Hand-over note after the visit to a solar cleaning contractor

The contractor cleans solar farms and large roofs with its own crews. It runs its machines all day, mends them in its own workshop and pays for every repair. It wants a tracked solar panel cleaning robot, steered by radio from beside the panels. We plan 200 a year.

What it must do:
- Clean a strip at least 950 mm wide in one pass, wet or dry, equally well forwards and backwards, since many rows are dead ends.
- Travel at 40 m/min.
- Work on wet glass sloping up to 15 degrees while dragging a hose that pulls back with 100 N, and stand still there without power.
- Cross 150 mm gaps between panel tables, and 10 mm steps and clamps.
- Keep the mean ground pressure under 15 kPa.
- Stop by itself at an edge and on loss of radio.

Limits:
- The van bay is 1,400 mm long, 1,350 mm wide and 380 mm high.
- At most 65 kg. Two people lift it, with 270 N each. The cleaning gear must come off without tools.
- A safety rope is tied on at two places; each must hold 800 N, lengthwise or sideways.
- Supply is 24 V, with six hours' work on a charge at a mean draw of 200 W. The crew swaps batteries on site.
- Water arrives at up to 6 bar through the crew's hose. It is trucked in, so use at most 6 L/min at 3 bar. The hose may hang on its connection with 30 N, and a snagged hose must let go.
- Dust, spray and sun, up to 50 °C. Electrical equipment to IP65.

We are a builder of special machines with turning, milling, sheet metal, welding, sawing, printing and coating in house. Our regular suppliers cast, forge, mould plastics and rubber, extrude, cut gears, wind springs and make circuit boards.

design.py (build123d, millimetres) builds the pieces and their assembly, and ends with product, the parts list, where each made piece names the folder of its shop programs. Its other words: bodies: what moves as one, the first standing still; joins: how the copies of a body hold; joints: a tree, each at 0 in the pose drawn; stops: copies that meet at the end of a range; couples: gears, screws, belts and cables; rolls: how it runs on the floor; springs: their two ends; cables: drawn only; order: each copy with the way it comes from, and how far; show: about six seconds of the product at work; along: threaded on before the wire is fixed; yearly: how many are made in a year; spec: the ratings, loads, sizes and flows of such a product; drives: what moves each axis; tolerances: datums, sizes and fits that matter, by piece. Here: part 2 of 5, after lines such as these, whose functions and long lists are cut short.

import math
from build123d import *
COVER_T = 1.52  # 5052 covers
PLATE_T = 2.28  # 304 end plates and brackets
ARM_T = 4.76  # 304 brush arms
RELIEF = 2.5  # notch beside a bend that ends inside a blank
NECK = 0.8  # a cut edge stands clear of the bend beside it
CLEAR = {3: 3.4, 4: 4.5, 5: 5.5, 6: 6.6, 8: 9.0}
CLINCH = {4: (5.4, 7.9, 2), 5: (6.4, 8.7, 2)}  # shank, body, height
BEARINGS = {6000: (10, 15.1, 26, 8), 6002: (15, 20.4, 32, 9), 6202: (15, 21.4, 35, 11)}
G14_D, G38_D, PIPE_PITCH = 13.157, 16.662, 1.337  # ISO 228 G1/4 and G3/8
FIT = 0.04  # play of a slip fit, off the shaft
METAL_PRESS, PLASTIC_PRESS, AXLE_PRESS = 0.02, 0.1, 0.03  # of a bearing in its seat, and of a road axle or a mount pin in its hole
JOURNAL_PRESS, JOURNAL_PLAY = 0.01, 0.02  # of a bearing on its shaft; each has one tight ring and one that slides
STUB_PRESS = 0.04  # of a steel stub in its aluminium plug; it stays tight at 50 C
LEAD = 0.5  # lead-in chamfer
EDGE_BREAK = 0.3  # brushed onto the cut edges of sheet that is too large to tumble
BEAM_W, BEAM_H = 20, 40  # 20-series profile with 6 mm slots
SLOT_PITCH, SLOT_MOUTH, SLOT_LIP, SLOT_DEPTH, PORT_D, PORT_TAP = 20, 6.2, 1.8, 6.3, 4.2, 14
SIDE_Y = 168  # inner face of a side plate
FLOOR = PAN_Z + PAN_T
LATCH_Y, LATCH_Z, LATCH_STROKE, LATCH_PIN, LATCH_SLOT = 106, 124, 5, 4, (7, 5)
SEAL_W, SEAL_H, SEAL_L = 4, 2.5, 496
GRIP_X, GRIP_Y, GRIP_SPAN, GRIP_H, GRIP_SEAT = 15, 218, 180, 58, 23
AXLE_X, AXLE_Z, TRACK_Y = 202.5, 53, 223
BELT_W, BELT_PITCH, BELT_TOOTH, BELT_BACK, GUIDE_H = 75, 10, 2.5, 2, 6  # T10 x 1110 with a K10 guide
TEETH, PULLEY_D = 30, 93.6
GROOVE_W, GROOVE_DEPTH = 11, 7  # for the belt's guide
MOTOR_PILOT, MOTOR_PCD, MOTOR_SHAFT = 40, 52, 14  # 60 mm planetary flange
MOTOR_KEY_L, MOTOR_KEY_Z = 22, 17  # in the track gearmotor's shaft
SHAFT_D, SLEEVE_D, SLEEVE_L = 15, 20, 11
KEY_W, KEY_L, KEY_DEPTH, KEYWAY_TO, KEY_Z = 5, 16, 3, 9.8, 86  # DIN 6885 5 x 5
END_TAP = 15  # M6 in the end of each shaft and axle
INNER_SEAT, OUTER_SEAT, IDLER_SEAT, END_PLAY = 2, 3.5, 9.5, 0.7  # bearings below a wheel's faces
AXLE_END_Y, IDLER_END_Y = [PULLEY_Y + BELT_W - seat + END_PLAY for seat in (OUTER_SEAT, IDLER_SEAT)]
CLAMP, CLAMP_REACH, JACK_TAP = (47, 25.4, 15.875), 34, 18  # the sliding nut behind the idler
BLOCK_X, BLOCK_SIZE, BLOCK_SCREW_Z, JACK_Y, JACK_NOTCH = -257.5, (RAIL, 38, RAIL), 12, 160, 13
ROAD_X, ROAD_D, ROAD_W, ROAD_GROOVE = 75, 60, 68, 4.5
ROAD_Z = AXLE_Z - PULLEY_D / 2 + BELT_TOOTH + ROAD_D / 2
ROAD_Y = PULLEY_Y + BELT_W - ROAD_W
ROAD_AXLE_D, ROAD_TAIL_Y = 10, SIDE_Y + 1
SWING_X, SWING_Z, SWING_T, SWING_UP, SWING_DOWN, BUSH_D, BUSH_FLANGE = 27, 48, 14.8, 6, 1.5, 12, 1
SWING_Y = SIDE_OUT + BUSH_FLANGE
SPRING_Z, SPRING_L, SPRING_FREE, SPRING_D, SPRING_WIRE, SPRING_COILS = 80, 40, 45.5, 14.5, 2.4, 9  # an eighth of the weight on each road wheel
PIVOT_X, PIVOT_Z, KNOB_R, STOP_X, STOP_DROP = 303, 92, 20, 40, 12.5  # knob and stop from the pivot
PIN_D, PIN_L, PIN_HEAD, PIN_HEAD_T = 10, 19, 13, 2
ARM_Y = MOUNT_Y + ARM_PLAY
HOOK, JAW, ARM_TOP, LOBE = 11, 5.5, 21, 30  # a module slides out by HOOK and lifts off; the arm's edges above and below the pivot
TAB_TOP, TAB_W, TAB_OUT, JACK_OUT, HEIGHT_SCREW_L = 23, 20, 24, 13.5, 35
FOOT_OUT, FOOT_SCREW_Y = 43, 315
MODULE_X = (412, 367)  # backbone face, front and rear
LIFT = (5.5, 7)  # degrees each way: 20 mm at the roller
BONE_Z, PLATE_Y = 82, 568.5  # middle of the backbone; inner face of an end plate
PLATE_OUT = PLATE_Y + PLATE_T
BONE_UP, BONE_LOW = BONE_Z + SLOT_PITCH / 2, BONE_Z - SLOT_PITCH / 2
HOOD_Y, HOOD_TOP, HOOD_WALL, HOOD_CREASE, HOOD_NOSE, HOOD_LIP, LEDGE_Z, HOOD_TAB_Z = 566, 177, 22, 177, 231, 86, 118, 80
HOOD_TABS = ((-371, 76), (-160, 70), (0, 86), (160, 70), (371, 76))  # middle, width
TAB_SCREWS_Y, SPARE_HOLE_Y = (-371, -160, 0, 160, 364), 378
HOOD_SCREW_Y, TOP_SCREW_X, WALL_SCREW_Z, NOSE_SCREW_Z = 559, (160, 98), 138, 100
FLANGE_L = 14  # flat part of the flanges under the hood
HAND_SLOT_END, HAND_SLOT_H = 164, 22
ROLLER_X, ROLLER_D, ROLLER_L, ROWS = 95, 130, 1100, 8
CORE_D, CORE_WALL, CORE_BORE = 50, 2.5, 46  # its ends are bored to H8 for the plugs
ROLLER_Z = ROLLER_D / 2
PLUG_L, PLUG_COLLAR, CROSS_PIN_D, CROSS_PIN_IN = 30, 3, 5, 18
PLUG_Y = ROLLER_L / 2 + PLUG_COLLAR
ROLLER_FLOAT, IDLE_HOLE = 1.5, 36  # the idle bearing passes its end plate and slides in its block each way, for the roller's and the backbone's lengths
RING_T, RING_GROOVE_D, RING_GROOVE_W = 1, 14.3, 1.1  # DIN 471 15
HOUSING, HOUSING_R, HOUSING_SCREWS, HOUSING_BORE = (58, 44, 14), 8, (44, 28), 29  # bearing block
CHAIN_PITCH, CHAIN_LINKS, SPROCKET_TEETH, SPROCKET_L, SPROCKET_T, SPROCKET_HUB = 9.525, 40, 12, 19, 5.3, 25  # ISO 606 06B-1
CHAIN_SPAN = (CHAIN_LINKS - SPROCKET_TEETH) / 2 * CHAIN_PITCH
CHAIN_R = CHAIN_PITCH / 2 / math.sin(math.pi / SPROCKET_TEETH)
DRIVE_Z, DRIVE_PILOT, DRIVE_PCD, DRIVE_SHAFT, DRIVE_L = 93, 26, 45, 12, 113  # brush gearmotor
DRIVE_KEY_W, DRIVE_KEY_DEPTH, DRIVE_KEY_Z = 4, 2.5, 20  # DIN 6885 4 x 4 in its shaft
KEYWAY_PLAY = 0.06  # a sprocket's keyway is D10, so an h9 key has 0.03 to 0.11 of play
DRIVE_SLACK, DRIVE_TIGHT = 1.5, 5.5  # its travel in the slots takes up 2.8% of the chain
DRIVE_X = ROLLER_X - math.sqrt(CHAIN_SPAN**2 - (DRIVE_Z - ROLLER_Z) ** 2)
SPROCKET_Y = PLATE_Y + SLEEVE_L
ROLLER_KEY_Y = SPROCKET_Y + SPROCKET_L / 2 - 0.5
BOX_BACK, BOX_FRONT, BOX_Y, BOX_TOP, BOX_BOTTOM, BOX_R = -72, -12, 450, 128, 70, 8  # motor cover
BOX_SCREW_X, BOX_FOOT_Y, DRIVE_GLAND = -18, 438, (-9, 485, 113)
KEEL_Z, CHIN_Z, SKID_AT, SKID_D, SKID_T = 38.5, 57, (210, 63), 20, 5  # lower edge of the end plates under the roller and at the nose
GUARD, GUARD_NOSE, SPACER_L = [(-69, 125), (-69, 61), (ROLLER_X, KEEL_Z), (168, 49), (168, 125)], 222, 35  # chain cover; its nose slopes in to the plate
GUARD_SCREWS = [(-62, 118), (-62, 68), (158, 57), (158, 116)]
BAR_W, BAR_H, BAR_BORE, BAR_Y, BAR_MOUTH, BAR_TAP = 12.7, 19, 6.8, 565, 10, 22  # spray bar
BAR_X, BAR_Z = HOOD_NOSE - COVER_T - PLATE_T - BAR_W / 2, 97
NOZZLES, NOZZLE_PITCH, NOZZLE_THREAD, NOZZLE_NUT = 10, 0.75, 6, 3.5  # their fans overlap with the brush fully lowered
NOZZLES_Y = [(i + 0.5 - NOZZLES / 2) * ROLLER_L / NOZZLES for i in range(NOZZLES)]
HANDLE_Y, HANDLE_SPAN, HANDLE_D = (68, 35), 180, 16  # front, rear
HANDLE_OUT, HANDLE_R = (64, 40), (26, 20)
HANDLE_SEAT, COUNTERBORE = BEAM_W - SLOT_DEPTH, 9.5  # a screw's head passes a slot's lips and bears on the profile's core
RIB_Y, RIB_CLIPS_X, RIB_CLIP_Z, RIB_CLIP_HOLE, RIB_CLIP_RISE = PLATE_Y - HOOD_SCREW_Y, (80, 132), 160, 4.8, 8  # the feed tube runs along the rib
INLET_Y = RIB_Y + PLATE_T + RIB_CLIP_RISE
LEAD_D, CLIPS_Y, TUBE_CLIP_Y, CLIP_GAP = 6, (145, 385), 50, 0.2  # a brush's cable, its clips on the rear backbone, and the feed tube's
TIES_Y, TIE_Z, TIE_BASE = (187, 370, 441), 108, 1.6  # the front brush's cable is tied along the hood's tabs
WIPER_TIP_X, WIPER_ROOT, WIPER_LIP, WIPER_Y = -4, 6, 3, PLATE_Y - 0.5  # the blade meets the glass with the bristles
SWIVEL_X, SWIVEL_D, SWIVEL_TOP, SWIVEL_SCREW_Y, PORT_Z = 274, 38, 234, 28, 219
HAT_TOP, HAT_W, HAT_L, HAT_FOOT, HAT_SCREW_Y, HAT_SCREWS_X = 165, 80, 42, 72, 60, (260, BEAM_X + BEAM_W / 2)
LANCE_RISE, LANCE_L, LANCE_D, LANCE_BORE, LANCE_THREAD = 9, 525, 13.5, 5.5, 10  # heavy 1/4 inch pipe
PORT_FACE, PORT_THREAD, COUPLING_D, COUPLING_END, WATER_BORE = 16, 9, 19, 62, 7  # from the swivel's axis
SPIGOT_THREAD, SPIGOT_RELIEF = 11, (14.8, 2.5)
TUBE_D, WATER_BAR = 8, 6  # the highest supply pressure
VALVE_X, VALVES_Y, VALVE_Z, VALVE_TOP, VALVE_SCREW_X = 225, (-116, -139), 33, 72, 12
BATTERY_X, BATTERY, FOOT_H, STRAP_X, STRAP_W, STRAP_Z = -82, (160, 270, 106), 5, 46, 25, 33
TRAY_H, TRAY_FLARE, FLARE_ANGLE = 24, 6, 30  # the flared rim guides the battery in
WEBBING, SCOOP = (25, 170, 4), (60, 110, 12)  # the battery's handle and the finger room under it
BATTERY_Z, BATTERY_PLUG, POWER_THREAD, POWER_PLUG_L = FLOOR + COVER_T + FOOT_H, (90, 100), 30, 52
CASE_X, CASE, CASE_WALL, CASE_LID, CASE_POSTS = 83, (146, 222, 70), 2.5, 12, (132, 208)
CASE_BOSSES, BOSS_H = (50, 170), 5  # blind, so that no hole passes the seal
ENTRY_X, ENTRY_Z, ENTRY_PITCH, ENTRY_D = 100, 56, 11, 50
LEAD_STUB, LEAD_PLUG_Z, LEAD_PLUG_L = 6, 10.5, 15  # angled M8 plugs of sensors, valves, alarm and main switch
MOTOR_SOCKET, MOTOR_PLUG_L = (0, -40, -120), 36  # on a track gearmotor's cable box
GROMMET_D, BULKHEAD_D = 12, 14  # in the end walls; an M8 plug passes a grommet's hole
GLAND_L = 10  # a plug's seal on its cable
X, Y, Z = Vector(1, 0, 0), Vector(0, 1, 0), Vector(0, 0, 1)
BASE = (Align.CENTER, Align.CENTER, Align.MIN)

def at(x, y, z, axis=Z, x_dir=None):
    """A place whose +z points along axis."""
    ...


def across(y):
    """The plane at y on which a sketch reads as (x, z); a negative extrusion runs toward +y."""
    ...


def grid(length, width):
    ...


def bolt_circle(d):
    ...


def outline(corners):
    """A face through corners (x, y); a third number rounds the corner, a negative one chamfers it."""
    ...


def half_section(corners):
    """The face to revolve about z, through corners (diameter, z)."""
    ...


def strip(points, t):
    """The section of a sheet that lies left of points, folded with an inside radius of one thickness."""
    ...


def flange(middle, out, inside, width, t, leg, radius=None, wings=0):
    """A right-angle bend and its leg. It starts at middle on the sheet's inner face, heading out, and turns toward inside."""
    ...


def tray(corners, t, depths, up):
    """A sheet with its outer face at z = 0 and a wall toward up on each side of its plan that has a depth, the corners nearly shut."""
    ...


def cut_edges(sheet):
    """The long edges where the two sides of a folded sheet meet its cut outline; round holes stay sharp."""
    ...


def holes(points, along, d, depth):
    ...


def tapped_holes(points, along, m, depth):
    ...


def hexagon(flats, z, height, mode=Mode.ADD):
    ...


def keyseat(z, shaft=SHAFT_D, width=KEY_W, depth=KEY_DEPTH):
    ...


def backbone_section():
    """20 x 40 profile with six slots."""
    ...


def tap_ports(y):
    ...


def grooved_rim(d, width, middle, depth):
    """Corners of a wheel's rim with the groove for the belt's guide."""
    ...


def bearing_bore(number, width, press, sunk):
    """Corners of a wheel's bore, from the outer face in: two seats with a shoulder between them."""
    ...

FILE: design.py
def make_axle_clamp():
    """The nut of the idler's through bolt."""
    with BuildPart() as part:
        with Locations((-CLAMP_REACH, 0, 0)):
            Box(*CLAMP, align=(Align.MIN, Align.CENTER, Align.MIN))
        holes([(0, 0, 0)], Z, 8, CLAMP[2])
        tapped_holes([(-CLAMP_REACH, 0, SIDE_Y - JACK_Y)], X, 6, JACK_TAP)
    return part.part


def make_tension_block():
    """The jack screw's head bears on it. z = 0 lies on the side plate."""
    with BuildPart() as part:
        Box(*BLOCK_SIZE, align=BASE)
        holes([(0, s * BLOCK_SCREW_Z, 0) for s in (-1, 1)], Z, 5, BLOCK_SIZE[2])
        holes([(-BLOCK_SIZE[0] / 2, 0, SIDE_Y - JACK_Y)], X, CLEAR[6], BLOCK_SIZE[0])
    return part.part


def swing_outline():
    """The bell crank about its pivot: road wheel toward +x, spring toward +y."""
    x, y, seat, top = ROAD_X - SWING_X, ROAD_Z - SWING_Z, SPRING_L / 2 - SWING_X, SPRING_Z - SWING_Z + 8
    return [(-11, -11, 8), (x + 10, y - 11, 8), (x + 10, y + 9, 8), (9, 11, 8), (9, top, 2), (seat, top, 1), (seat, 16, 8), (-11, 8, 8)]


def make_swing_arm():
    seat = SPRING_L / 2 - SWING_X
    with BuildPart() as part:
        extrude(outline(swing_outline()), SWING_T)
        holes([(0, 0, 0)], Z, BUSH_D, SWING_T)
        holes([(ROAD_X - SWING_X, ROAD_Z - SWING_Z, 0)], Z, ROAD_AXLE_D, SWING_T)
        holes([(seat, SPRING_Z - SWING_Z, SWING_T / 2)], X, 5, 9 - seat)
    return part.part


def make_road_axle():
    """z counts from the swing arm's outer face. It is pressed through the arm."""
    # the knurl under its shoulder is drawn plain
    face, tight, d = SWING_Y + SWING_T, ROAD_AXLE_D + AXLE_PRESS, ROAD_AXLE_D - JOURNAL_PLAY
    tail, shoulder, end = ROAD_TAIL_Y - face, ROAD_Y + INNER_SEAT - face, AXLE_END_Y - face
    with BuildPart() as part:
        revolve(half_section([(0, tail), (tight, tail, -LEAD), (tight, 0), (14, 0), (14, shoulder), (d, shoulder), (d, end, -LEAD), (0, end)]), Axis.Z)
        tapped_holes([(0, 0, end)], -Z, 6, END_TAP)
    return part.part


def make_road_wheel():
    with BuildPart() as part:
        revolve(half_section(grooved_rim(ROAD_D, ROAD_W, TRACK_Y - ROAD_Y, ROAD_GROOVE) + bearing_bore(6000, ROAD_W, PLASTIC_PRESS, OUTER_SEAT)), Axis.Z)
    return part.part


def make_bogie_spring():
    return make_ring(SPRING_D - 2 * SPRING_WIRE, SPRING_D, SPRING_L)


# ================================================================ brush module
def make_arm(end, mirrored):
    """Carries the front (0) or rear (1) module. Its fork takes the pivot pin, and its bayonet slot the stop pin, which ends the lift both ways.
    Origin: the pivot, on the face toward the mount plate."""
    t, reach = ARM_T, MODULE_X[end] - PIVOT_X
    top, bend, tab_end = TAB_TOP - 2 * t, reach - 2 * t, STOP_X + TAB_W / 2
    high = (-12, 8)[end]  # top of the foot's bend
    r, gate, way, stop = PIN_D / 2 + 0.1, PIN_D / 2 + 0.5, STOP_X - HOOK, Vector(STOP_X, -STOP_DROP)
    roof, sill = [stop.rotate(Axis.Z, s * LIFT[end]).Y + s * PIN_D / 2 for s in (1, -1)]
    fork = [(tab_end - TAB_W - RELIEF, top), (tab_end - TAB_W - RELIEF, ARM_TOP, 2), (-12, ARM_TOP, 4), (-12, r, 2), (0, r), (0, -r), (-JAW, -r, 2), (-JAW, -LOBE, 10)]
    bayonet = [(way - gate, -LOBE, 6), (way - gate, 4 - STOP_DROP, 4), (STOP_X - 3, roof, 4), (STOP_X + 7, roof, 4), (STOP_X + 7, sill, 4), (way + gate, sill, 1.5)]
    belly = ([(way + gate, -42, 6), (77, -58, 10), (bend, high - BEAM_H), (bend, high), (87, high, 10)],
             [(way + gate, high - BEAM_H, 4), (bend, high - BEAM_H), (bend, high)])[end]
    with BuildPart() as part:
        with BuildSketch(Plane.XZ):
            add(outline([*fork, *bayonet, *belly, (tab_end, top)]))
            Circle(r, mode=Mode.SUBTRACT)
            with Locations((KNOB_R, 0)):
                Circle(8 / 2, mode=Mode.SUBTRACT)
            if end == 0:
                with Locations((61, -33)):
                    SlotOverall(20, 15, rotation=-30, mode=Mode.SUBTRACT)
        extrude(amount=-t)
        add(flange((STOP_X, t, top), Z, Y, TAB_W, t, TAB_OUT - 2 * t))
        add(flange((bend, t, high - BEAM_H / 2), X, Y, BEAM_H, t, FOOT_OUT - 2 * t))
        if end == 0:
            with Locations((reach, FOOT_OUT, high)):
                Box(t, FOOT_OUT - 14, TAB_TOP - high, align=(Align.MAX, Align.MAX, Align.MIN))
        holes([(STOP_X, JACK_OUT, TAB_TOP)], -Z, 6, t)
        holes([(reach, FOOT_SCREW_Y - ARM_Y, z - PIVOT_Z) for z in (BONE_UP, BONE_LOW)], -X, CLEAR[5], t)
        if mirrored:
            mirror(about=Plane.XZ, mode=Mode.REPLACE)
    return part.part


def make_front_left_arm():
    return make_arm(0, False)


def make_front_right_arm():
    return make_arm(0, True)


def make_rear_right_arm():
    return make_arm(1, False)


def make_rear_left_arm():
    return make_arm(1, True)


def make_backbone():
    """Origin: middle of the face that looks toward the chassis."""
    with BuildPart() as part:
        extrude(Plane.XZ * backbone_section(), PLATE_Y, both=True)
        tap_ports(PLATE_Y)
        feet = [(BEAM_W, y + s * HANDLE_SPAN / 2, -SLOT_PITCH / 2) for y in HANDLE_Y for s in (-1, 1)]
        holes(feet, -X, CLEAR[5], BEAM_W)
        holes(feet, -X, COUNTERBORE, BEAM_W - HANDLE_SEAT)
    return part.part


def squeegee_section():
    """A T foot for the backbone's lower slot and a tapered blade that curls toward the chassis; (0, 0) is the slot's mouth."""
    x, z, knee, lip = WIPER_TIP_X - BEAM_W / 2, BEAM_H / 2 - BONE_Z, (WIPER_ROOT + WIPER_LIP) / 4, WIPER_LIP / math.sqrt(2)
    foot = [(WIPER_ROOT / 2, -2.2), (5, -2.2), (5, 0), (2.9, 0), (2.9, SLOT_LIP), (5.1, SLOT_LIP), (5.1, 3.3), (4.2, 4.2)]
    return outline(foot + [(-a, b) for a, b in foot[::-1]] + [(-knee, z + 15, 28), (x, z + lip), (x + lip, z), (knee, z + 14, 32)])


def make_squeegee():
    with BuildPart() as part:
        extrude(Plane.XZ * squeegee_section(), WIPER_Y, both=True)
    return part.part


def make_hood(end, brushed):
    """Origin: the module's."""
    t, knee = COVER_T, HOOD_TOP - (HOOD_NOSE - HOOD_CREASE)
    ends = (-HOOD_SCREW_Y, HOOD_SCREW_Y)
    with BuildPart() as part:
        section = strip([(HOOD_NOSE, HOOD_LIP), (HOOD_NOSE, knee), (HOOD_CREASE, HOOD_TOP), (HOOD_WALL, HOOD_TOP), (HOOD_WALL, LEDGE_Z), (t + NECK, LEDGE_Z)], t)
        extrude(Plane.XZ * section, HOOD_Y, both=True)
        for y, width in HOOD_TABS:
            with Locations((t, y, LEDGE_Z - t)):
                Box(NECK, width, t, align=(Align.MIN, Align.CENTER, Align.MIN))
            add(flange((t, y, LEDGE_Z - t), -X, -Z, width, t, LEDGE_Z - HOOD_TAB_Z - 2 * t))
        fillet(part.edges().filter_by(Axis.X).group_by(Axis.Z)[0], 4)
        holes([(0, y, BONE_UP) for y in (*TAB_SCREWS_Y, SPARE_HOLE_Y)], -X, CLEAR[5], t)
        holes([(TOP_SCREW_X[end], y, HOOD_TOP) for y in (0, *ends)], -Z, CLEAR[4], t)
        holes([(HOOD_WALL, y, WALL_SCREW_Z) for y in (0, *ends)], X, CLEAR[4], t)
        holes([(HOOD_NOSE, y, NOSE_SCREW_Z) for y in ends], -X, CLEAR[4], t)
        if brushed:
            chamfer(cut_edges(part.part), EDGE_BREAK)
    return part.part


def make_front_hood(brushed=True):
    return make_hood(0, brushed)


def make_rear_hood(brushed=True):
    return make_hood(1, brushed)


def make_end_plate(drive, brushed=False):
    """The inner face is at y = 0, the flanges point to -y; the idle plate is mirrored."""
    t, screw = PLATE_T, HOOD_SCREW_Y - PLATE_Y
    top, nose, wall = HOOD_TOP - COVER_T - 2 * t, HOOD_NOSE - COVER_T - 2 * t, HOOD_WALL + COVER_T - t
    shelf, shelf_x, shelf_w = BOX_TOP - COVER_T - 2 * t, BOX_SCREW_X + 1, 14
    sole = ROLLER_Z - HOUSING[1] / 2  # no metal hangs much lower than the roller's tube
    crown = [(nose, CHIN_Z, 12), (nose, 129, 6), (HOOD_CREASE + 6, top), (HOOD_WALL - 2, top)]
    back = ([(-4, BOX_TOP), (BOX_BACK, BOX_TOP, BOX_R), (BOX_BACK, 58, BOX_R), (ROLLER_X, KEEL_Z, 20)] if drive
            else [(-8, 146, 6), (-8, 58, 6), (14, sole, 6), (ROLLER_X + HOUSING[0] / 2, sole, 20)])
    with BuildPart() as part:
        with BuildSketch(Plane.XZ):
            add(outline(crown + back))
            low, high = WALL_SCREW_Z - HAND_SLOT_H / 2, WALL_SCREW_Z + HAND_SLOT_H / 2
            add(outline([(wall - 1.5, low), (HAND_SLOT_END, low, 10), (HAND_SLOT_END, high, 10), (wall - 1.5, high)]), mode=Mode.SUBTRACT)
            with Locations((wall, WALL_SCREW_Z)):
                Rectangle(1.5, HAND_SLOT_H - 2 * RELIEF, align=(Align.MAX, Align.CENTER))
            with Locations((ROLLER_X, ROLLER_Z)):
                Circle((HOUSING_BORE if drive else IDLE_HOLE) / 2, mode=Mode.SUBTRACT)
                with Locations(*grid(*HOUSING_SCREWS)):
                    Circle(CLEAR[5] / 2, mode=Mode.SUBTRACT)
            with Locations((BEAM_W / 2, BONE_UP), (BEAM_W / 2, BONE_LOW), SKID_AT):
                Circle(CLEAR[5] / 2, mode=Mode.SUBTRACT)
            if drive:
                with Locations((shelf_x, shelf)):
                    with Locations((0, -1.5)):
                        Rectangle(shelf_w + 2 * RELIEF, 10, align=(Align.CENTER, Align.MIN), mode=Mode.SUBTRACT)
                    Rectangle(shelf_w, 1.5, align=(Align.CENTER, Align.MAX))
                with Locations((DRIVE_X + (DRIVE_SLACK - DRIVE_TIGHT) / 2, DRIVE_Z)):  # slots to tension the chain
                    SlotCenterToCenter(DRIVE_SLACK + DRIVE_TIGHT, DRIVE_PILOT + 0.4, mode=Mode.SUBTRACT)
                    with Locations(*bolt_circle(DRIVE_PCD)):
                        SlotCenterToCenter(DRIVE_SLACK + DRIVE_TIGHT, CLEAR[5], mode=Mode.SUBTRACT)
                with Locations(*GUARD_SCREWS):
                    Circle(CLINCH[4][0] / 2, mode=Mode.SUBTRACT)
        extrude(amount=-t)
        add(flange(((HOOD_WALL + HOOD_CREASE) / 2, 0, top), Z, -Y, HOOD_CREASE - HOOD_WALL - 8, t, FLANGE_L))
        add(flange((nose, 0, NOSE_SCREW_Z), X, -Y, 24, t, FLANGE_L))
        add(flange((wall, 0, WALL_SCREW_Z), X, -Y, HAND_SLOT_H - 2 * RELIEF, t, FLANGE_L))
        holes([(x, screw, top + 2 * t) for x in TOP_SCREW_X], -Z, CLINCH[4][0], t)
        holes([(wall + 2 * t, screw, WALL_SCREW_Z)], -X, CLINCH[4][0], t)
        holes([(nose + 2 * t, screw, NOSE_SCREW_Z)], -X, CLEAR[4], t)
        if drive:
            add(flange((shelf_x, 0, shelf), Z, -Y, shelf_w, t, FLANGE_L))
            holes([(BOX_SCREW_X, screw, shelf + 2 * t)], -Z, CLINCH[4][0], t)
        else:
            mirror(about=Plane.XZ, mode=Mode.REPLACE)
        if brushed:
            chamfer(cut_edges(part.part), EDGE_BREAK)
    return part.part


def make_drive_plate(brushed=True):
    return make_end_plate(True, brushed)


def make_idle_plate():
    return make_end_plate(False)


def make_hood_rib():
    """Stiffens the middle of the hood, steadies the spray bar and carries its feed tube. Origin: the module's."""
    t, web = PLATE_T, RIB_Y
    top, wall = HOOD_TOP - COVER_T - 2 * t, HOOD_WALL + COVER_T + 2 * t
    with BuildPart() as part:
        with BuildSketch(across(web)):
            add(outline([(wall, WALL_SCREW_Z - 10), (45, WALL_SCREW_Z - 10, 5), (70, 152, 20), (165, 152, 30), (BAR_X - 15, 112, 10), (BAR_X - 15, BAR_Z - 16, 8),
                         (BAR_X + 6, BAR_Z - 16, 2), (BAR_X + 6, 120, 10), (HOOD_CREASE - 3, top), (wall + 20, top, 8), (wall, WALL_SCREW_Z + 14)]))
            with Locations((BAR_X, BAR_Z)):
                Rectangle(BAR_W + 1, BAR_H + 1, mode=Mode.SUBTRACT)
            with Locations(*[(x, RIB_CLIP_Z) for x in RIB_CLIPS_X]):
                Circle(RIB_CLIP_HOLE / 2, mode=Mode.SUBTRACT)
        extrude(amount=-t)
        add(flange((sum(TOP_SCREW_X) / 2, web, top), Z, -Y, TOP_SCREW_X[0] - TOP_SCREW_X[1] + 20, t, FLANGE_L))
        add(flange((wall, web, WALL_SCREW_Z), -X, -Y, 20, t, FLANGE_L))
        holes([(x, 0, top + 2 * t) for x in TOP_SCREW_X], -Z, CLINCH[4][0], t)
        holes([(wall - 2 * t, 0, WALL_SCREW_Z)], X, CLINCH[4][0], t)
    return part.part


def make_motor_cover():
    """Origin: the module's, at the outer face of the end wall."""
    t, length = COVER_T, PLATE_Y - 1.5 - BOX_Y - 2 * COVER_T
    back, under, knee = BOX_BACK + t + BOX_R, BOX_TOP - t, BOX_TOP - t - BOX_R
    with BuildPart() as part:
        with Locations((back, 2 * t, under)):
            Box(BOX_FRONT - back, length, t, align=Align.MIN)
        add(flange((back, 2 * t + length / 2, under), -X, -Z, length, t, knee - BOX_BOTTOM, BOX_R, wings=t - 0.2))
        add(flange(((back + BOX_FRONT) / 2, 2 * t, under), -Y, -Z, BOX_FRONT - back, t, 5))
        with BuildSketch(Plane.XZ):
            add(outline([(back, under - t), (BOX_BACK + t + 0.2, knee), (BOX_BACK + t + 0.2, BOX_BOTTOM), (BOX_FRONT, BOX_BOTTOM), (BOX_FRONT, BONE_UP - 10),
                         (-2 * t, BONE_UP - 10), (-2 * t, BONE_UP + 10), (BOX_FRONT, BONE_UP + 10), (BOX_FRONT, under - t)]))
        extrude(amount=-t)
        add(flange((-2 * t, 0, BONE_UP), X, -Y, 20, t, 18))
        with Locations((0, -t, BONE_UP)):
            Box(t, 18, TIE_Z + 7 - BONE_UP, align=(Align.MAX, Align.MAX, Align.MIN))
        holes([(0, BOX_FOOT_Y - BOX_Y, BONE_UP)], -X, CLEAR[5], t)
        holes([(BOX_SCREW_X, HOOD_SCREW_Y - BOX_Y, BOX_TOP)], -Z, CLEAR[4], t)
    return part.part


def make_chain_cover(brushed=True):
    """x and y are the module's x and z; the outer face lies at z = 0."""
    t, depth = COVER_T, SPACER_L + COVER_T - 0.5
    keel, chin, brow = [Vector(*corner) for corner in GUARD[2:]]
    knee, rise = chin.X, (chin - keel).normalized()
    ramp = Plane((knee, 0, 0), (GUARD_NOSE - knee, 0, depth), (-depth, 0, GUARD_NOSE - knee))
    low = lambda x: keel.Y + ((x - keel.X) * rise.Y + 2 * t) / rise.X  # the ramp's lower edge
    with BuildPart() as part:
        add(tray(GUARD, t, (depth, depth, depth, 0, depth), Z))
        toe = ramp.from_local_coords((math.hypot(GUARD_NOSE - knee, depth) - 2 * t, 0))
        extrude(Plane.XZ.offset(-low(knee - 2 * t)) * strip([(knee - 3 * t, 0), (knee, 0), (toe.X, toe.Z)], t), brow.Y - 2 * t - NECK - low(knee - 2 * t), dir=Y)
        run = (toe - ramp.origin).length
        extrude(ramp * outline([(t, low(knee - 2 * t)), (run, low(knee - 2 * t)), (run, low(toe.X))]), t, dir=ramp.z_dir, mode=Mode.SUBTRACT)
        for corner, way, inward in ((brow, X, -Y), (chin, rise, Z.cross(rise))):  # the upper and the lower wall reach along the ramp
            reach = lambda z: (GUARD_NOSE - knee) * z / depth / way.X
            extrude(Plane(corner, way, way.cross(Z)) * outline([(-3 * t, 2 * t), (reach(2 * t), 2 * t), (reach(depth - t), depth - t), (reach(depth - t), depth), (-3 * t, depth)]), t, dir=inward)
        holes([(x, z, 0) for x, z in GUARD_SCREWS], Z, CLEAR[4], t)
        if brushed:  # the brush doesn't reach the inner side of the corners' seams
            edges, mouth = cut_edges(part.part), Pos(Z=depth) * outline(GUARD).wire()
            chamfer(edges - edges.filter_by(Axis.Z).filter_by(lambda edge: edge.distance_to(mouth) > t / 2), EDGE_BREAK)
    return part.part


def make_bearing_block():
    """The seat opens at the top, which lies on the end plate. The outer ring slides in it; at the drive end a shim takes up the float."""
    _, _, outside, wide = BEARINGS[6202]
    with BuildPart() as part:
        with BuildSketch():
            RectangleRounded(*HOUSING[:2], HOUSING_R)
            Circle(HOUSING_BORE / 2, mode=Mode.SUBTRACT)
        extrude(amount=HOUSING[2])
        holes([(0, 0, HOUSING[2])], -Z, outside, wide + ROLLER_FLOAT)
        chamfer(part.edges().group_by(Axis.Z)[-1], LEAD)
        holes([(x, y, 0) for x, y in grid(*HOUSING_SCREWS)], Z, 5, HOUSING[2])
    return part.part


def make_core_plug():
    """Bonded into the roller's tube with retaining compound."""
    end = PLUG_COLLAR + PLUG_L
    with BuildPart() as part:
        revolve(half_section([(SHAFT_D, 0, -LEAD), (CORE_D, 0, -LEAD), (CORE_D, PLUG_COLLAR), (CORE_BORE - FIT, PLUG_COLLAR), (CORE_BORE - FIT, end, -1), (SHAFT_D, end, -LEAD)]), Axis.Z)
        holes([(0, -CORE_D / 2, CROSS_PIN_IN)], Y, CROSS_PIN_D, CORE_D)
    return part.part


def make_stub(drive):
    """Pressed into its core plug, and tight in its bearing's inner ring, which the end screw or a circlip holds on the shoulder.
    z counts outward from the core plug."""
    wide, tail, root, journal, slip = BEARINGS[6202][3], -PLUG_L, SHAFT_D + STUB_PRESS, SHAFT_D + JOURNAL_PRESS, SHAFT_D - JOURNAL_PLAY
    shoulder = (PLATE_Y - wide if drive else PLATE_OUT) - PLUG_Y
    a, b = shoulder + wide, shoulder + wide + RING_GROOVE_W
    end = SPROCKET_Y + SPROCKET_L - 0.5 - PLUG_Y if drive else b + 1.5
    tip = [(journal, a - 1), (slip, a), (slip, end, -LEAD)] if drive else [(journal, a), (RING_GROOVE_D, a), (RING_GROOVE_D, b), (journal, b), (journal, end, -LEAD)]
    with BuildPart() as part:
        revolve(half_section([(0, tail), (root, tail, -LEAD), (root, 0), (SLEEVE_D, 0), (SLEEVE_D, shoulder), (journal, shoulder), *tip, (0, end)]), Axis.Z)
        holes([(0, -SHAFT_D, -CROSS_PIN_IN)], Y, CROSS_PIN_D, 2 * SHAFT_D)
        if drive:
            tapped_holes([(0, 0, end)], -Z, 6, END_TAP)
            keyseat(ROLLER_KEY_Y - PLUG_Y)
    return part.part


def make_drive_stub():
    return make_stub(True)


def make_idle_stub():
    return make_stub(False)


def spray_bar_section():
    """An extruded bar with a bore; its flats seat the nozzles and the inlet."""
    with BuildSketch() as sketch:
        RectangleRounded(BAR_W, BAR_H, 1)
        Circle(BAR_BORE / 2, mode=Mode.SUBTRACT)
    return sketch.sketch


def make_spray_bar():
    """The hood's nose screws pass through it, outside the set screws that plug its ends."""
    with BuildPart() as part:
        extrude(Plane.XZ * spray_bar_section(), BAR_Y, both=True)
        for s in (-1, 1):
            holes([(0, s * BAR_Y, 0)], Y * -s, 8.2, BAR_MOUTH)
            holes([(0, s * BAR_Y, 0)], Y * -s, 8, BAR_TAP)
            holes([(BAR_W / 2, s * HOOD_SCREW_Y, NOSE_SCREW_Z - BAR_Z)], -X, CLEAR[4], BAR_W)
        holes([(0, y, 0) for y in NOZZLES_Y], -Z, 6, BAR_H)
        holes([(0, INLET_Y, 0)], Z, 6, BAR_H)
    return part.part


# ================================================================ bought: fasteners and bearings
def make_ring(bore, outside, height):
    with BuildPart() as part:
        Cylinder(outside / 2, height, align=BASE)
        Cylinder(bore / 2, height, align=BASE, mode=Mode.SUBTRACT)
    return part.part


def make_turned(*corners):
    with BuildPart() as part:
        revolve(half_section(corners), Axis.Z)
    return part.part


def make_button_screw(m, length):
    """ISO 7380"""
    d, h, key = {3: (5.7, 1.65, 2), 4: (7.6, 2.2, 2.5), 5: (9.5, 2.75, 3), 6: (10.5, 3.3, 4), 8: (14, 4.4, 5)}[m]
    with BuildPart() as part:
        revolve(half_section([(0, -length), (m, -length, -0.12 * m), (m, 0), (d, 0), (d, 0.15 * h), (0.9 * d, 0.4 * h), (1.25 * key, h), (0, h)]), Axis.Z)
        hexagon(key, 0.35 * h, h, Mode.SUBTRACT)
    return part.part


def make_cap_screw(m, length):
    """ISO 4762"""
    d, key = {4: (7, 3), 5: (8.5, 4), 6: (10, 5), 8: (13, 6)}[m]
    with BuildPart() as part:
        revolve(half_section([(0, -length), (m, -length, -0.12 * m), (m, 0), (d, 0), (d, m, -0.1 * m), (0, m)]), Axis.Z)
        hexagon(key, 0.45 * m, m, Mode.SUBTRACT)
    return part.part


def make_hex_screw(m, length, flats, height):
    """ISO 4017"""
    with BuildPart() as part:
        revolve(half_section([(0, -length), (m, -length, -0.6), (m, 0), (0, 0)]), Axis.Z)
        hexagon(flats, 0, height)
    return part.part


def make_set_screw(m, length):
    """ISO 4026"""
    with BuildPart() as part:
        revolve(half_section([(0, -length), (m, -length, -0.6), (m, 0), (0, 0)]), Axis.Z)
        hexagon(m / 2, -3, 3, Mode.SUBTRACT)
    return part.part


def make_shoulder_screw(d, shoulder, m, thread, head_d, head_h):
    """The shoulder stands on z = 0."""
    with BuildPart() as part:
        revolve(half_section([(0, -thread), (m, -thread, -0.6), (m, 0), (d - FIT, 0), (d - FIT, shoulder), (head_d, shoulder), (head_d, shoulder + head_h, -LEAD), (0, shoulder + head_h)]), Axis.Z)
        hexagon(d / 2, shoulder + 0.4 * head_h, head_h, Mode.SUBTRACT)
    return part.part


def make_nut(m, flats, height):
    with BuildPart() as part:
        hexagon(flats, 0, height)
        holes([(0, 0, 0)], Z, m, height)
    return part.part


def make_clinch_nut(m):
    """Pressing makes the sheet flow into its undercut shank, which is drawn plain"""
    shank, body, height = CLINCH[m]
    return make_turned((m, -0.9), (shank, -0.9), (shank, 0), (body, 0), (body, height), (m, height))


def make_slot_nut():
    """For a 6 mm slot along x; z = 0 is the profile's face."""
    half = [(2.9, -0.4), (2.9, -SLOT_LIP), (4.9, -SLOT_LIP), (4.9, -3.4), (3.2, -5.1)]
    with BuildPart() as part:
        extrude(Plane.YZ * outline(half + [(-y, z) for y, z in half[::-1]]), 5, both=True)
        holes([(0, 0, 0)], -Z, 5, SLOT_DEPTH)
    return part.part


def make_spacer(m, flats, length, stud):
    with BuildPart() as part:
        hexagon(flats, 0, length)
        with Locations((0, 0, -stud)):
            Cylinder(m / 2, stud, align=BASE)
        holes([(0, 0, length)], -Z, m, 10)
    return part.part


def make_inner_ring(number):
    bore, ring, _, width = BEARINGS[number]
    return make_ring(bore, ring, width)

def make_outer_ring(number):
    _, ring, outside, width = BEARINGS[number]
    land = outside - 4
    return make_turned((ring + 0.1, 0.3), (land, 0.3), (land, 0), (outside, 0), (outside, width), (land, width), (land, width - 0.3), (ring + 0.1, width - 0.3))


def make_swing_bush():
    return make_turned((10.05, 0), (18, 0), (18, BUSH_FLANGE), (BUSH_D, BUSH_FLANGE), (BUSH_D, 15), (10.05, 15))


def make_key(width):
    """DIN 6885 A, lying along z with its floor at x = 0."""
    with BuildPart() as part:
        with BuildSketch(Plane((0, 0, 0), Z, X)):
            SlotOverall(KEY_L, width)
        extrude(amount=width)
    return part.part


def make_circlip(bore, outside, t):
    with BuildPart() as part:
        add(make_ring(bore, outside, t))
        Box(outside, bore / 5, t, align=(Align.MIN, Align.CENTER, Align.MIN), mode=Mode.SUBTRACT)
    return part.part


def make_lip_seal():
    outside = BEARINGS[6002][2] + 0.2
    return make_turned((28, 0), (outside, 0), (outside, 7), (SLEEVE_D + 1, 7), (SLEEVE_D, 2), (SLEEVE_D + 2.5, 2), (SLEEVE_D + 3, 5.5), (28, 5.5))


def make_grommet(bore, hole, wall):
    """The wall lies from z = 0 up."""
    bead, lip = hole + 1.6, hole + 3.5
    return make_turned((bore, -1.5), (hole - 0.5, -1.5), (bead, 0), (hole, 0), (hole, wall), (lip, wall), (lip, wall + 1.5, 1), (bore, wall + 1.5))


def make_slot_clip(d):
    """It snaps into a 6 mm slot along y and holds a cable or tube."""
    half = [(2.4, -3.6), (3.6, -SLOT_LIP), (3, -SLOT_LIP), (3, 0), (d / 2 + 2, 0), (d / 2 + 2, d + 2, 3)]
    with BuildPart() as part:
        extrude(Plane.XZ * outline(half + [(-c[0], *c[1:]) for c in half[::-1]]), 4, both=True)
        holes([(0, -4, d / 2 + CLIP_GAP)], Y, d, 8)
    return part.part


def make_rib_clip():
    """It snaps into a hole and holds a tube along x."""
    stem, barb = RIB_CLIP_HOLE - 0.2, RIB_CLIP_HOLE + 0.8
    with BuildPart() as part:
        revolve(half_section([(0, -PLATE_T - 3), (3, -PLATE_T - 3), (barb, -PLATE_T), (stem, -PLATE_T), (stem, 0), (10, 0), (10, 1.5), (6, 3.5), (0, 3.5)]), Axis.Z)
        with Locations(at(0, 0, RIB_CLIP_RISE, X)):
            Cylinder(TUBE_D / 2 + 1.5, 7)
            Cylinder(TUBE_D / 2, 10, mode=Mode.SUBTRACT)
    return part.part


def make_cable_tie(d, base):
    """A tie round cables along x, on its self-adhesive base."""
    with BuildPart() as part:
        Box(base, base, TIE_BASE - 0.2, align=BASE)
        with Locations(at(0, 0, TIE_BASE + d / 2, X)):
            Cylinder(d / 2 + 1, 4.5)
            Cylinder(d / 2, 4.5, mode=Mode.SUBTRACT)
    return part.part


def make_strip(length):
    with BuildPart() as part:
        Box(length, SEAL_W, SEAL_H, align=BASE)
    return part.part


# ================================================================ bought: drives
def belt_teeth():
    """Where the belt's teeth sit; +x of each points out of the loop. 110 of its 111 are drawn"""
    r, step, count = PULLEY_D / 2, 360 / TEETH, int(2 * AXLE_X / BELT_PITCH)
    half = [Pos(AXLE_X, 0) * Rot(Z=step * k) * Pos(r, 0) for k in range(-(TEETH // 4), TEETH // 4 + 1)]
    half += [Pos((k - (count - 1) / 2) * BELT_PITCH, r) * Rot(Z=90) for k in range(count)]
    return half + [Rot(Z=180) * place for place in half]


def make_track_belt():
    with BuildPart() as part:
        with BuildSketch(Plane.XZ):
            SlotCenterToCenter(2 * AXLE_X, PULLEY_D + 2 * BELT_BACK)
            SlotCenterToCenter(2 * AXLE_X, PULLEY_D, mode=Mode.SUBTRACT)
            with Locations(*belt_teeth()):
                Polygon((0.5, -2.8), (0.5, 2.8), (-BELT_TOOTH, 1.7), (-BELT_TOOTH, -1.7), align=None)
        extrude(amount=BELT_W / 2, both=True)
        with BuildSketch(Plane.XZ):
            with Locations(*belt_teeth()):
                Polygon((0.5, -3.6), (0.5, 3.6), (-GUIDE_H, 3), (-GUIDE_H, -3), align=None)
        extrude(amount=GROOVE_W / 2 - 0.5, both=True)
    return part.part


def make_track_tread():
    """The belt's rubber cover. Its drain grooves are"""
    with BuildPart() as part:
        with BuildSketch(Plane.XZ):
            SlotCenterToCenter(2 * AXLE_X, 2 * AXLE_Z)
            SlotCenterToCenter(2 * AXLE_X, PULLEY_D + 2 * BELT_BACK, mode=Mode.SUBTRACT)
        extrude(amount=BELT_W / 2, both=True)
        with BuildSketch(*[across(k * BELT_W / 5) for k in (-1.5, -0.5, 0.5, 1.5)]):
            SlotCenterToCenter(2 * AXLE_X, 2 * AXLE_Z + 2)
            SlotCenterToCenter(2 * AXLE_X, 2 * AXLE_Z - 4, mode=Mode.SUBTRACT)
        extrude(amount=1.25, both=True, mode=Mode.SUBTRACT)
    return part.part


def output_bore(d):
    """Corners of a gearmotor's bore round its output shaft, from the inside out."""
    return [(0, -16.1), (d + 8.1, -16.1), (d + 8.1, -5.9), (d + 0.05, -5.9)]


def output_shaft(d):
    """The section of a gearmotor's shaft; z = 0 is the gearmotor's face."""
    return half_section([(0, -16), (d + 8, -16), (d + 8, -6), (d - FIT, -6), (d - FIT, 30, -LEAD), (0, 30)])


def make_track_motor_shaft():
    """With its key toward +x."""
    with BuildPart() as part:
        revolve(output_shaft(MOTOR_SHAFT), Axis.Z)
        with BuildSketch(Plane((0, 0, MOTOR_KEY_Z), Z, X)):
            SlotOverall(MOTOR_KEY_L, KEY_W)
        extrude(amount=MOTOR_SHAFT / 2 + KEY_W - KEY_DEPTH)
    return part.part


def make_brush_motor_shaft():
    """With its keyseat toward +x."""
    with BuildPart() as part:
        revolve(output_shaft(DRIVE_SHAFT), Axis.Z)
        keyseat(DRIVE_KEY_Z, DRIVE_SHAFT, DRIVE_KEY_W, DRIVE_KEY_DEPTH)
    return part.part


def make_track_gearmotor():
    """Two-stage planetary reducer, brushless motor and brake, with the cable box and its socket toward -y."""
    with BuildPart() as part:
        revolve(half_section([*output_bore(MOTOR_SHAFT), (MOTOR_SHAFT + 0.05, 3), (MOTOR_PILOT - FIT, 3, -LEAD), (MOTOR_PILOT - FIT, 0), (60, 0, -LEAD), (60, -62, -1), (57, -62),
                              (57, -147, -1), (52, -147), (52, -180, -2), (0, -180)]), Axis.Z)
        with Locations(MOTOR_SOCKET):
            Box(26, 30, 24, align=(Align.CENTER, Align.CENTER, Align.MAX))
            Cylinder(8, 10, align=BASE)
        holes([(x, y, 0) for x, y in bolt_circle(MOTOR_PCD)], -Z, 5, 14)
    return part.part


def make_brush_gearmotor():
    """Planetary reducer and brushless motor."""
    with BuildPart() as part:
        revolve(half_section([*output_bore(DRIVE_SHAFT), (DRIVE_SHAFT + 0.05, 2), (DRIVE_PILOT, 2, -LEAD), (DRIVE_PILOT, 0), (56, 0, -LEAD), (56, -36), (57, -36),
                              (57, -DRIVE_L, -1), (0, -DRIVE_L)]), Axis.Z)
        with Locations((DRIVE_GLAND[0] - DRIVE_X, DRIVE_Z - DRIVE_GLAND[2], DRIVE_GLAND[1] - PLATE_Y)):
            Cylinder(6, 20, align=BASE)
        holes([(x, y, 0) for x, y in bolt_circle(DRIVE_PCD)], -Z, 5, 11)
    return part.part


def make_sprocket(bore, key_w, set_screw):
    """Hub first."""
    with BuildPart() as part:
        Cylinder(SPROCKET_HUB / 2, SPROCKET_L - SPROCKET_T, align=BASE)
        with BuildSketch(Plane.XY.offset(SPROCKET_L - SPROCKET_T)):
            Circle(CHAIN_R + 1.75)
            with PolarLocations(CHAIN_R, SPROCKET_TEETH):
                Circle(3.25, mode=Mode.SUBTRACT)
                Polygon((-1, -3.05), (3, -4.9), (3, 4.9), (-1, 3.05), align=None, mode=Mode.SUBTRACT)
        extrude(amount=SPROCKET_T)
        holes([(0, 0, 0)], Z, bore, SPROCKET_L)
        Box(bore / 2 + 0.46 * key_w, key_w + KEYWAY_PLAY, SPROCKET_L, align=(Align.MIN, Align.CENTER, Align.MIN), mode=Mode.SUBTRACT)
        if set_screw:
            holes([(0, 0, 6)], Y, 5, 20)
    return part.part


def make_chain():
    """Round the motor's sprocket at -x and the roller's at +x, 0 is midway."""
    wrap = SPROCKET_TEETH // 4
    half = [Pos(CHAIN_SPAN / 2, 0) * Rot(Z=360 / SPROCKET_TEETH * k) * Pos(CHAIN_R, 0) for k in range(-wrap, wrap + 1)]
    count = CHAIN_LINKS // 2 - len(half)
    half += [Pos(((count - 1) / 2 - k) * CHAIN_PITCH, CHAIN_R) for k in range(count)]
    pins = [place.position for place in half] + [-place.position for place in half]
    with BuildPart() as part:
        with BuildSketch():
            with Locations(*pins):
                Circle(6.35 / 2)
        extrude(amount=2.9, both=True)
        for first, z in ((0, 2.9), (1, 4.2)):
            with BuildSketch(Plane.XY.offset(z), Plane.XY.offset(-z - 1.3)):
                for a, b in zip(pins[first::2], (pins + pins[:1])[first + 1::2]):
                    SlotCenterPoint((a + b) / 2, b, 8.2 - 0.6 * first)
            extrude(amount=1.3)
    return part.part


def make_brush_roller():
    """An aluminium tube with helical rows of bristles."""
    # each row of tufts is drawn as one solid
    with BuildSketch(Plane.XY.offset(-ROLLER_L / 2)) as rows:
        with PolarLocations(0, ROWS, start_angle=180 / ROWS):
            Polygon((CORE_D / 2 - 1, -2.5), (ROLLER_D / 2 - 0.2, -5), (ROLLER_D / 2, 0), (ROLLER_D / 2 - 0.2, 5), (CORE_D / 2 - 1, 2.5), align=None)
        Circle(CORE_D / 2)
    with BuildPart() as part:
        add(Solid.extrude_linear_with_rotation(rows.sketch.face(), (0, 0, -ROLLER_L / 2), (0, 0, ROLLER_L), 180))
        holes([(0, 0, -ROLLER_L / 2)], Z, CORE_D - 2 * CORE_WALL, ROLLER_L)
        for s in (-1, 1):
            holes([(0, 0, s * ROLLER_L / 2)], Z * -s, CORE_BORE, PLUG_L + 2)
        holes([(0, -CORE_D / 2 - 1, s * (PLUG_Y - CROSS_PIN_IN)) for s in (-1, 1)], Y, CROSS_PIN_D, CORE_D + 2)
    return part.part


# ================================================================ bought: handles, knobs and water fittings
def make_carry_handle():
    """An oval bow, screwed from above."""
    top = GRIP_H - 7
    with BuildPart() as part:
        with BuildLine(Plane.XZ) as path:
            FilletPolyline((-GRIP_SPAN / 2, 0), (-GRIP_SPAN / 2, top), (GRIP_SPAN / 2, top), (GRIP_SPAN / 2, 0), radius=22)
        with BuildSketch(Plane((-GRIP_SPAN / 2, 0, 0))):
            RectangleRounded(14, 22, 6.5)
        sweep(path=path.line)
        feet = [(s * GRIP_SPAN / 2, 0) for s in (-1, 1)]
        holes([(x, y, 0) for x, y in feet], Z, CLEAR[6], GRIP_H)
        holes([(x, y, GRIP_SEAT) for x, y in feet], Z, 11, GRIP_H)
    return part.part


def make_brush_handle(end):
    """A round bow, tapped in its feet, for the front (0) or rear (1) module."""
    out = HANDLE_OUT[end]
    with BuildPart() as part:
        with BuildLine(Plane.XZ) as path:
            FilletPolyline((-HANDLE_SPAN / 2, 0), (-HANDLE_SPAN / 2, out), (HANDLE_SPAN / 2, out), (HANDLE_SPAN / 2, 0), radius=HANDLE_R[end])
        with BuildSketch(Plane((-HANDLE_SPAN / 2, 0, 0))):
            Circle(HANDLE_D / 2)
        sweep(path=path.line)
        holes([(s * HANDLE_SPAN / 2, 0, 0) for s in (-1, 1)], Z, 5, 14)
    return part.part


def make_plunger_body(thread):
    """z = 0 bears on the lid or the arm."""
    with BuildPart() as part:
        hexagon(10, 0, 5)
        revolve(half_section([(0, -thread), (8, -thread), (8, 16), (0, 16)]), Axis.Z)
        holes([(0, 0, -thread)], Z, LATCH_PIN + 0.05, thread + 16)
        holes([(0, 0, 0)], Z, 6.05, 3 + LATCH_STROKE)
    return part.part


def make_plunger_pin(thread):
    d, tip = LATCH_PIN, 0.5 - thread - LATCH_STROKE
    return make_turned((0, tip), (d, tip, -LEAD), (d, 0), (6, 0), (6, 3), (d, 3), (d, 16), (10, 16), (10, 24), (19, 27), (19, 31, 2), (0, 32))


def lance_place():
    """+z runs out along the lance from the swivel's axis."""
    return Pos(SWIVEL_X, 0, PORT_Z) * Rot(Y=LANCE_RISE - 90)


def spindle_corners(play):
    return [(18 + play, 20 - play), (24 + play, 20 - play), (24 + play, 32 + play), (18 + play, 32 + play), (18 + play, 44 + play)]


def make_swivel_spindle():
    """The union's fixed part: flange, stem with a G1/4 port, and hollow spindle. z = 0 lies on the bracket."""
    with BuildPart() as part:
        with BuildSketch():
            SlotCenterToCenter(2 * SWIVEL_SCREW_Y, 13, rotation=90)
            Circle(16)
        extrude(amount=4)
        revolve(half_section([(0, -14), (20, -14), (20, 4), (18, 4), *spindle_corners(0), (0, 44)]), Axis.Z)
        holes([(0, 0, -14)], Z, G14_D, 11)
        holes([(0, 0, -14)], Z, 8, 60)
        holes([(0, s * SWIVEL_SCREW_Y, 0) for s in (-1, 1)], Z, CLEAR[5], 4)
    return part.part


def make_swivel_body():
    """The union's turning part, with a G3/8 side port."""
    top, port = SWIVEL_TOP - HAT_TOP, PORT_Z - HAT_TOP
    with BuildPart() as part:
        revolve(half_section([(18.1, 6), (SWIVEL_D, 6, -1), (SWIVEL_D, top, -1.5), (0, top), (0, port + 5), (10, port + 5), (10, 44.1), *spindle_corners(0.1)[::-1]]), Axis.Z)
        with Locations(Pos(-SWIVEL_X, 0, -HAT_TOP) * lance_place()):
            Cylinder(4, SWIVEL_D, align=BASE, mode=Mode.SUBTRACT)
            with Locations((0, 0, PORT_FACE - PORT_THREAD - 1)):
                Cylinder(G38_D / 2, SWIVEL_D, align=BASE, mode=Mode.SUBTRACT)
            with Locations((0, 0, PORT_FACE)):
                Cylinder(COUPLING_D / 2 + 0.25, SWIVEL_D, align=BASE, mode=Mode.SUBTRACT)
    return part.part


def make_lance_coupling():
    """G3/8 quick coupling with two spanner flats; z counts from the swivel's axis."""
    tip, d, end = PORT_FACE - PORT_THREAD, COUPLING_D, COUPLING_END
    with BuildPart() as part:
        revolve(half_section([(WATER_BORE, tip), (G38_D, tip, -LEAD), (G38_D, PORT_FACE), (d, PORT_FACE), (d, 40), (22, 40, -1), (22, 47), (20.5, 47), (20.5, 49), (22, 49),
                              (22, end, -1), (WATER_BORE, end)]), Axis.Z)
        with Locations(*[(0, s * d / 2, 30) for s in (-1, 1)]):
            Box(d, d - 17, 12, mode=Mode.SUBTRACT)
        holes([(0, 0, end)], -Z, G38_D, SPIGOT_THREAD + 1)
    return part.part


def make_hose_coupler():
    """Its sprung sleeve lets a snagged hose go. The strainer in its mouth is not drawn"""
    with BuildPart() as part:
        hexagon(19, 0, 10)
        revolve(half_section([(0, 0), (18, 0), (18, 15), (25, 15, -1), (25, 21), (23, 22), (23, 28), (25, 29), (25, 34, -1), (0, 34)]), Axis.Z)
        holes([(0, 0, 0)], Z, G14_D, LANCE_THREAD)
        holes([(0, 0, 0)], Z, 7, 34)
        holes([(0, 0, 34)], -Z, 12, 16)
    return part.part


def make_elbow(thread, length, flats, height, bore):
    """A push-in elbow for 8 mm tube: thread toward -z, mouth toward +x."""
    with BuildPart() as part:
        revolve(half_section([(0, -length), (thread, -length), (thread, 0), (12, 0), (12, height + 7.5, 2), (0, height + 7.5)]), Axis.Z)
        hexagon(flats, 0, 5)
        with Locations(at(0, 0, height, X)):
            Cylinder(6.8, 20, align=BASE)
        holes([(0, 0, -length)], Z, bore, length + height + 3)
        holes([(0, 0, height)], X, 5.5, 20)
        holes([(20, 0, height)], -X, TUBE_D, 12)
    return part.part


def make_wye():
    """Push-in Y: inlet toward -z, two outlets toward +z."""
    with BuildPart() as part:
        with Locations((0, 0, -21)):
            Cylinder(7, 21, align=BASE)
        with BuildSketch(Plane.XY.offset(-2)):
            SlotCenterToCenter(14.5, 14.4)
        extrude(amount=10)
        with Locations((-7.25, 0, 8), (7.25, 0, 8)):
            Cylinder(7, 13, align=BASE)
        with BuildSketch():
            SlotCenterToCenter(14.5, TUBE_D + 1)
        extrude(amount=6, mode=Mode.SUBTRACT)
        holes([(0, 0, -21), (-7.25, 0, 3), (7.25, 0, 3)], Z, TUBE_D, 22)
    return part.part


def make_bulkhead():
    """Push-in union."""
    with BuildPart() as part:
        revolve(half_section([(6, 2), (TUBE_D, 2), (TUBE_D, -10), (13, -10), (13, 0), (BULKHEAD_D, 0), (BULKHEAD_D, 12), (12.5, 12), (12.5, 22), (TUBE_D, 22), (TUBE_D, 10), (6, 10)]), Axis.Z)
        add(Pos(Z=-6) * make_nut(12, 17, 6))
    return part.part


def make_nozzle():
    """It is turned until its fan lies along the bar, and its nut locks it there."""
    with BuildPart() as part:
        hexagon(8, NOZZLE_NUT, 4)
        revolve(half_section([(0, -NOZZLE_THREAD), (6, -NOZZLE_THREAD), (6, NOZZLE_NUT), (7, NOZZLE_NUT), (7, 11, -1.5), (0, 11)]), Axis.Z)
        holes([(0, 0, -NOZZLE_THREAD)], Z, 3, NOZZLE_THREAD + 8)
        holes([(0, 0, 0)], Z, 0.5, 11)
        with Locations((0, 0, 11)):
            Box(1.2, 8, 4, mode=Mode.SUBTRACT)
    return part.part


def make_water_valve():
    """With push-in ports along x and its coil and socket on top."""
    port = VALVE_Z - FLOOR
    with BuildPart() as part:
        Box(36, 20, 24, align=BASE)
        with Locations((0, 0, 24)):
            Box(28, 20, VALVE_TOP - FLOOR - 24, align=BASE)
            Cylinder(4, VALVE_TOP - FLOOR - 24 + LEAD_STUB, align=BASE)
        with Locations(at(0, 0, port, X)):
            Cylinder(7, 64)
        holes([(-32, 0, port)], X, 4, 64)
        for s in (-1, 1):
            holes([(s * 32, 0, port)], X * -s, TUBE_D, 12)
        holes([(s * VALVE_SCREW_X, 0, 0) for s in (-1, 1)], Z, 4, 7)
    return part.part


# ================================================================ bought: electrics
def make_battery():
    """Its sealed socket looks to the rear."""
    with BuildPart() as part:
        Box(*BATTERY, align=BASE)
        fillet(part.edges(), 4)
        with BuildSketch(Plane.XY.offset(BATTERY[2])):
            RectangleRounded(*SCOOP[:2], 15)
        extrude(amount=-SCOOP[2], mode=Mode.SUBTRACT)
        with Locations(at(-BATTERY[0] / 2, BATTERY_PLUG[0], BATTERY_PLUG[1] - BATTERY_Z, -X)):
            Cylinder(POWER_THREAD / 2, 12, align=BASE)
    return part.part


def make_battery_handle():
    """Webbing that lies flat under the lid and pulls up out of its end caps."""
    width, length, height = WEBBING
    with BuildPart() as part:
        with Locations(*[(0, s * (length / 2 - 10), 0) for s in (-1, 1)]):
            Box(width + 6, 20, height, align=BASE)
        with Locations((0, 0, height - 2)):
            Box(width, length, 1.5, align=BASE)
    return part.part


def make_battery_plug():
    """Its coupling ring screws over the battery's socket and squeezes the seal."""
    d = POWER_THREAD
    with BuildPart() as part:
        revolve(half_section([(d, 2), (d + 8, 2, -1), (d + 8, 22, -1), (d, 22), (d, 42), (20, 46), (20, POWER_PLUG_L), (0, POWER_PLUG_L), (0, 12), (d, 12)]), Axis.Z)
        holes([(0, s * 4, POWER_PLUG_L) for s in (-1, 1)], -Z, 6, GLAND_L)
    return part.part


def make_strap():
    """Over the battery and through the tray's slots. Origin: under its middle, on the floor pan."""
    y, top, low, t = BATTERY[1] / 2 + COVER_T + 0.5, BATTERY_Z + BATTERY[2] - FLOOR, STRAP_Z - FLOOR + 2, 1.2
    half = [(y - 1.8, low), (y, low), (y, TRAY_H), (y - 2, top, 4)]
    outer = [(y - 1.8, low - t), (y + t, low - t), (y + t, TRAY_H), (y - 2 + t, top + t, 4 + t)]
    both = lambda corners: corners + [(-c[0], *c[1:]) for c in corners[::-1]]
    with BuildPart() as part:
        extrude(Plane.YZ * outline(both(half) + both(outer)[::-1]), STRAP_W / 2, both=True)
    return part.part


def enclosure_wall(wall):
    """The plan of the enclosure's wall with its four corner posts."""
    with BuildSketch() as sketch:
        RectangleRounded(*CASE[:2], 5)
        Rectangle(CASE[0] - 2 * wall, CASE[1] - 2 * wall, mode=Mode.SUBTRACT)
        with Locations(*grid(*CASE_POSTS)):
            RectangleRounded(12, 12, 4)
    return sketch.sketch


def make_enclosure():
    with BuildPart() as part:
        with BuildSketch():
            RectangleRounded(*CASE[:2], 5)
        extrude(amount=CASE_WALL)
        extrude(enclosure_wall(CASE_WALL), CASE[2])
        holes([(x, y, CASE[2]) for x, y in grid(*CASE_POSTS)], -Z, 4, 12)
        holes([(x, y, 0) for x, y in grid(*CASE_POSTS)], Z, 5, 10)
        with Locations(*grid(*CASE_BOSSES)):
            Cylinder(6, CASE_WALL + BOSS_H, align=BASE)
        holes([(x, y, CASE_WALL + BOSS_H) for x, y in grid(*CASE_BOSSES)], -Z, 4, 6)
        holes([(ENTRY_X - CASE_X, -CASE[1] / 2, ENTRY_Z - FLOOR)], Y, ENTRY_D + 0.3, CASE[1])
    return part.part


def make_enclosure_gasket():
    """As squeezed."""
    with BuildPart() as part:
        extrude(enclosure_wall(CASE_WALL), 1)
        holes([(x, y, 0) for x, y in grid(*CASE_POSTS)], Z, CLEAR[4], 1)
    return part.part


def make_enclosure_lid():
    with BuildPart() as part:
        with BuildSketch(Plane.XY.offset(CASE_LID)):
            RectangleRounded(*CASE[:2], 5)
        extrude(amount=-2)
        extrude(enclosure_wall(CASE_WALL), CASE_LID)
        holes([(x, y, 0) for x, y in grid(*CASE_POSTS)], Z, CLEAR[4], CASE_LID)
    return part.part
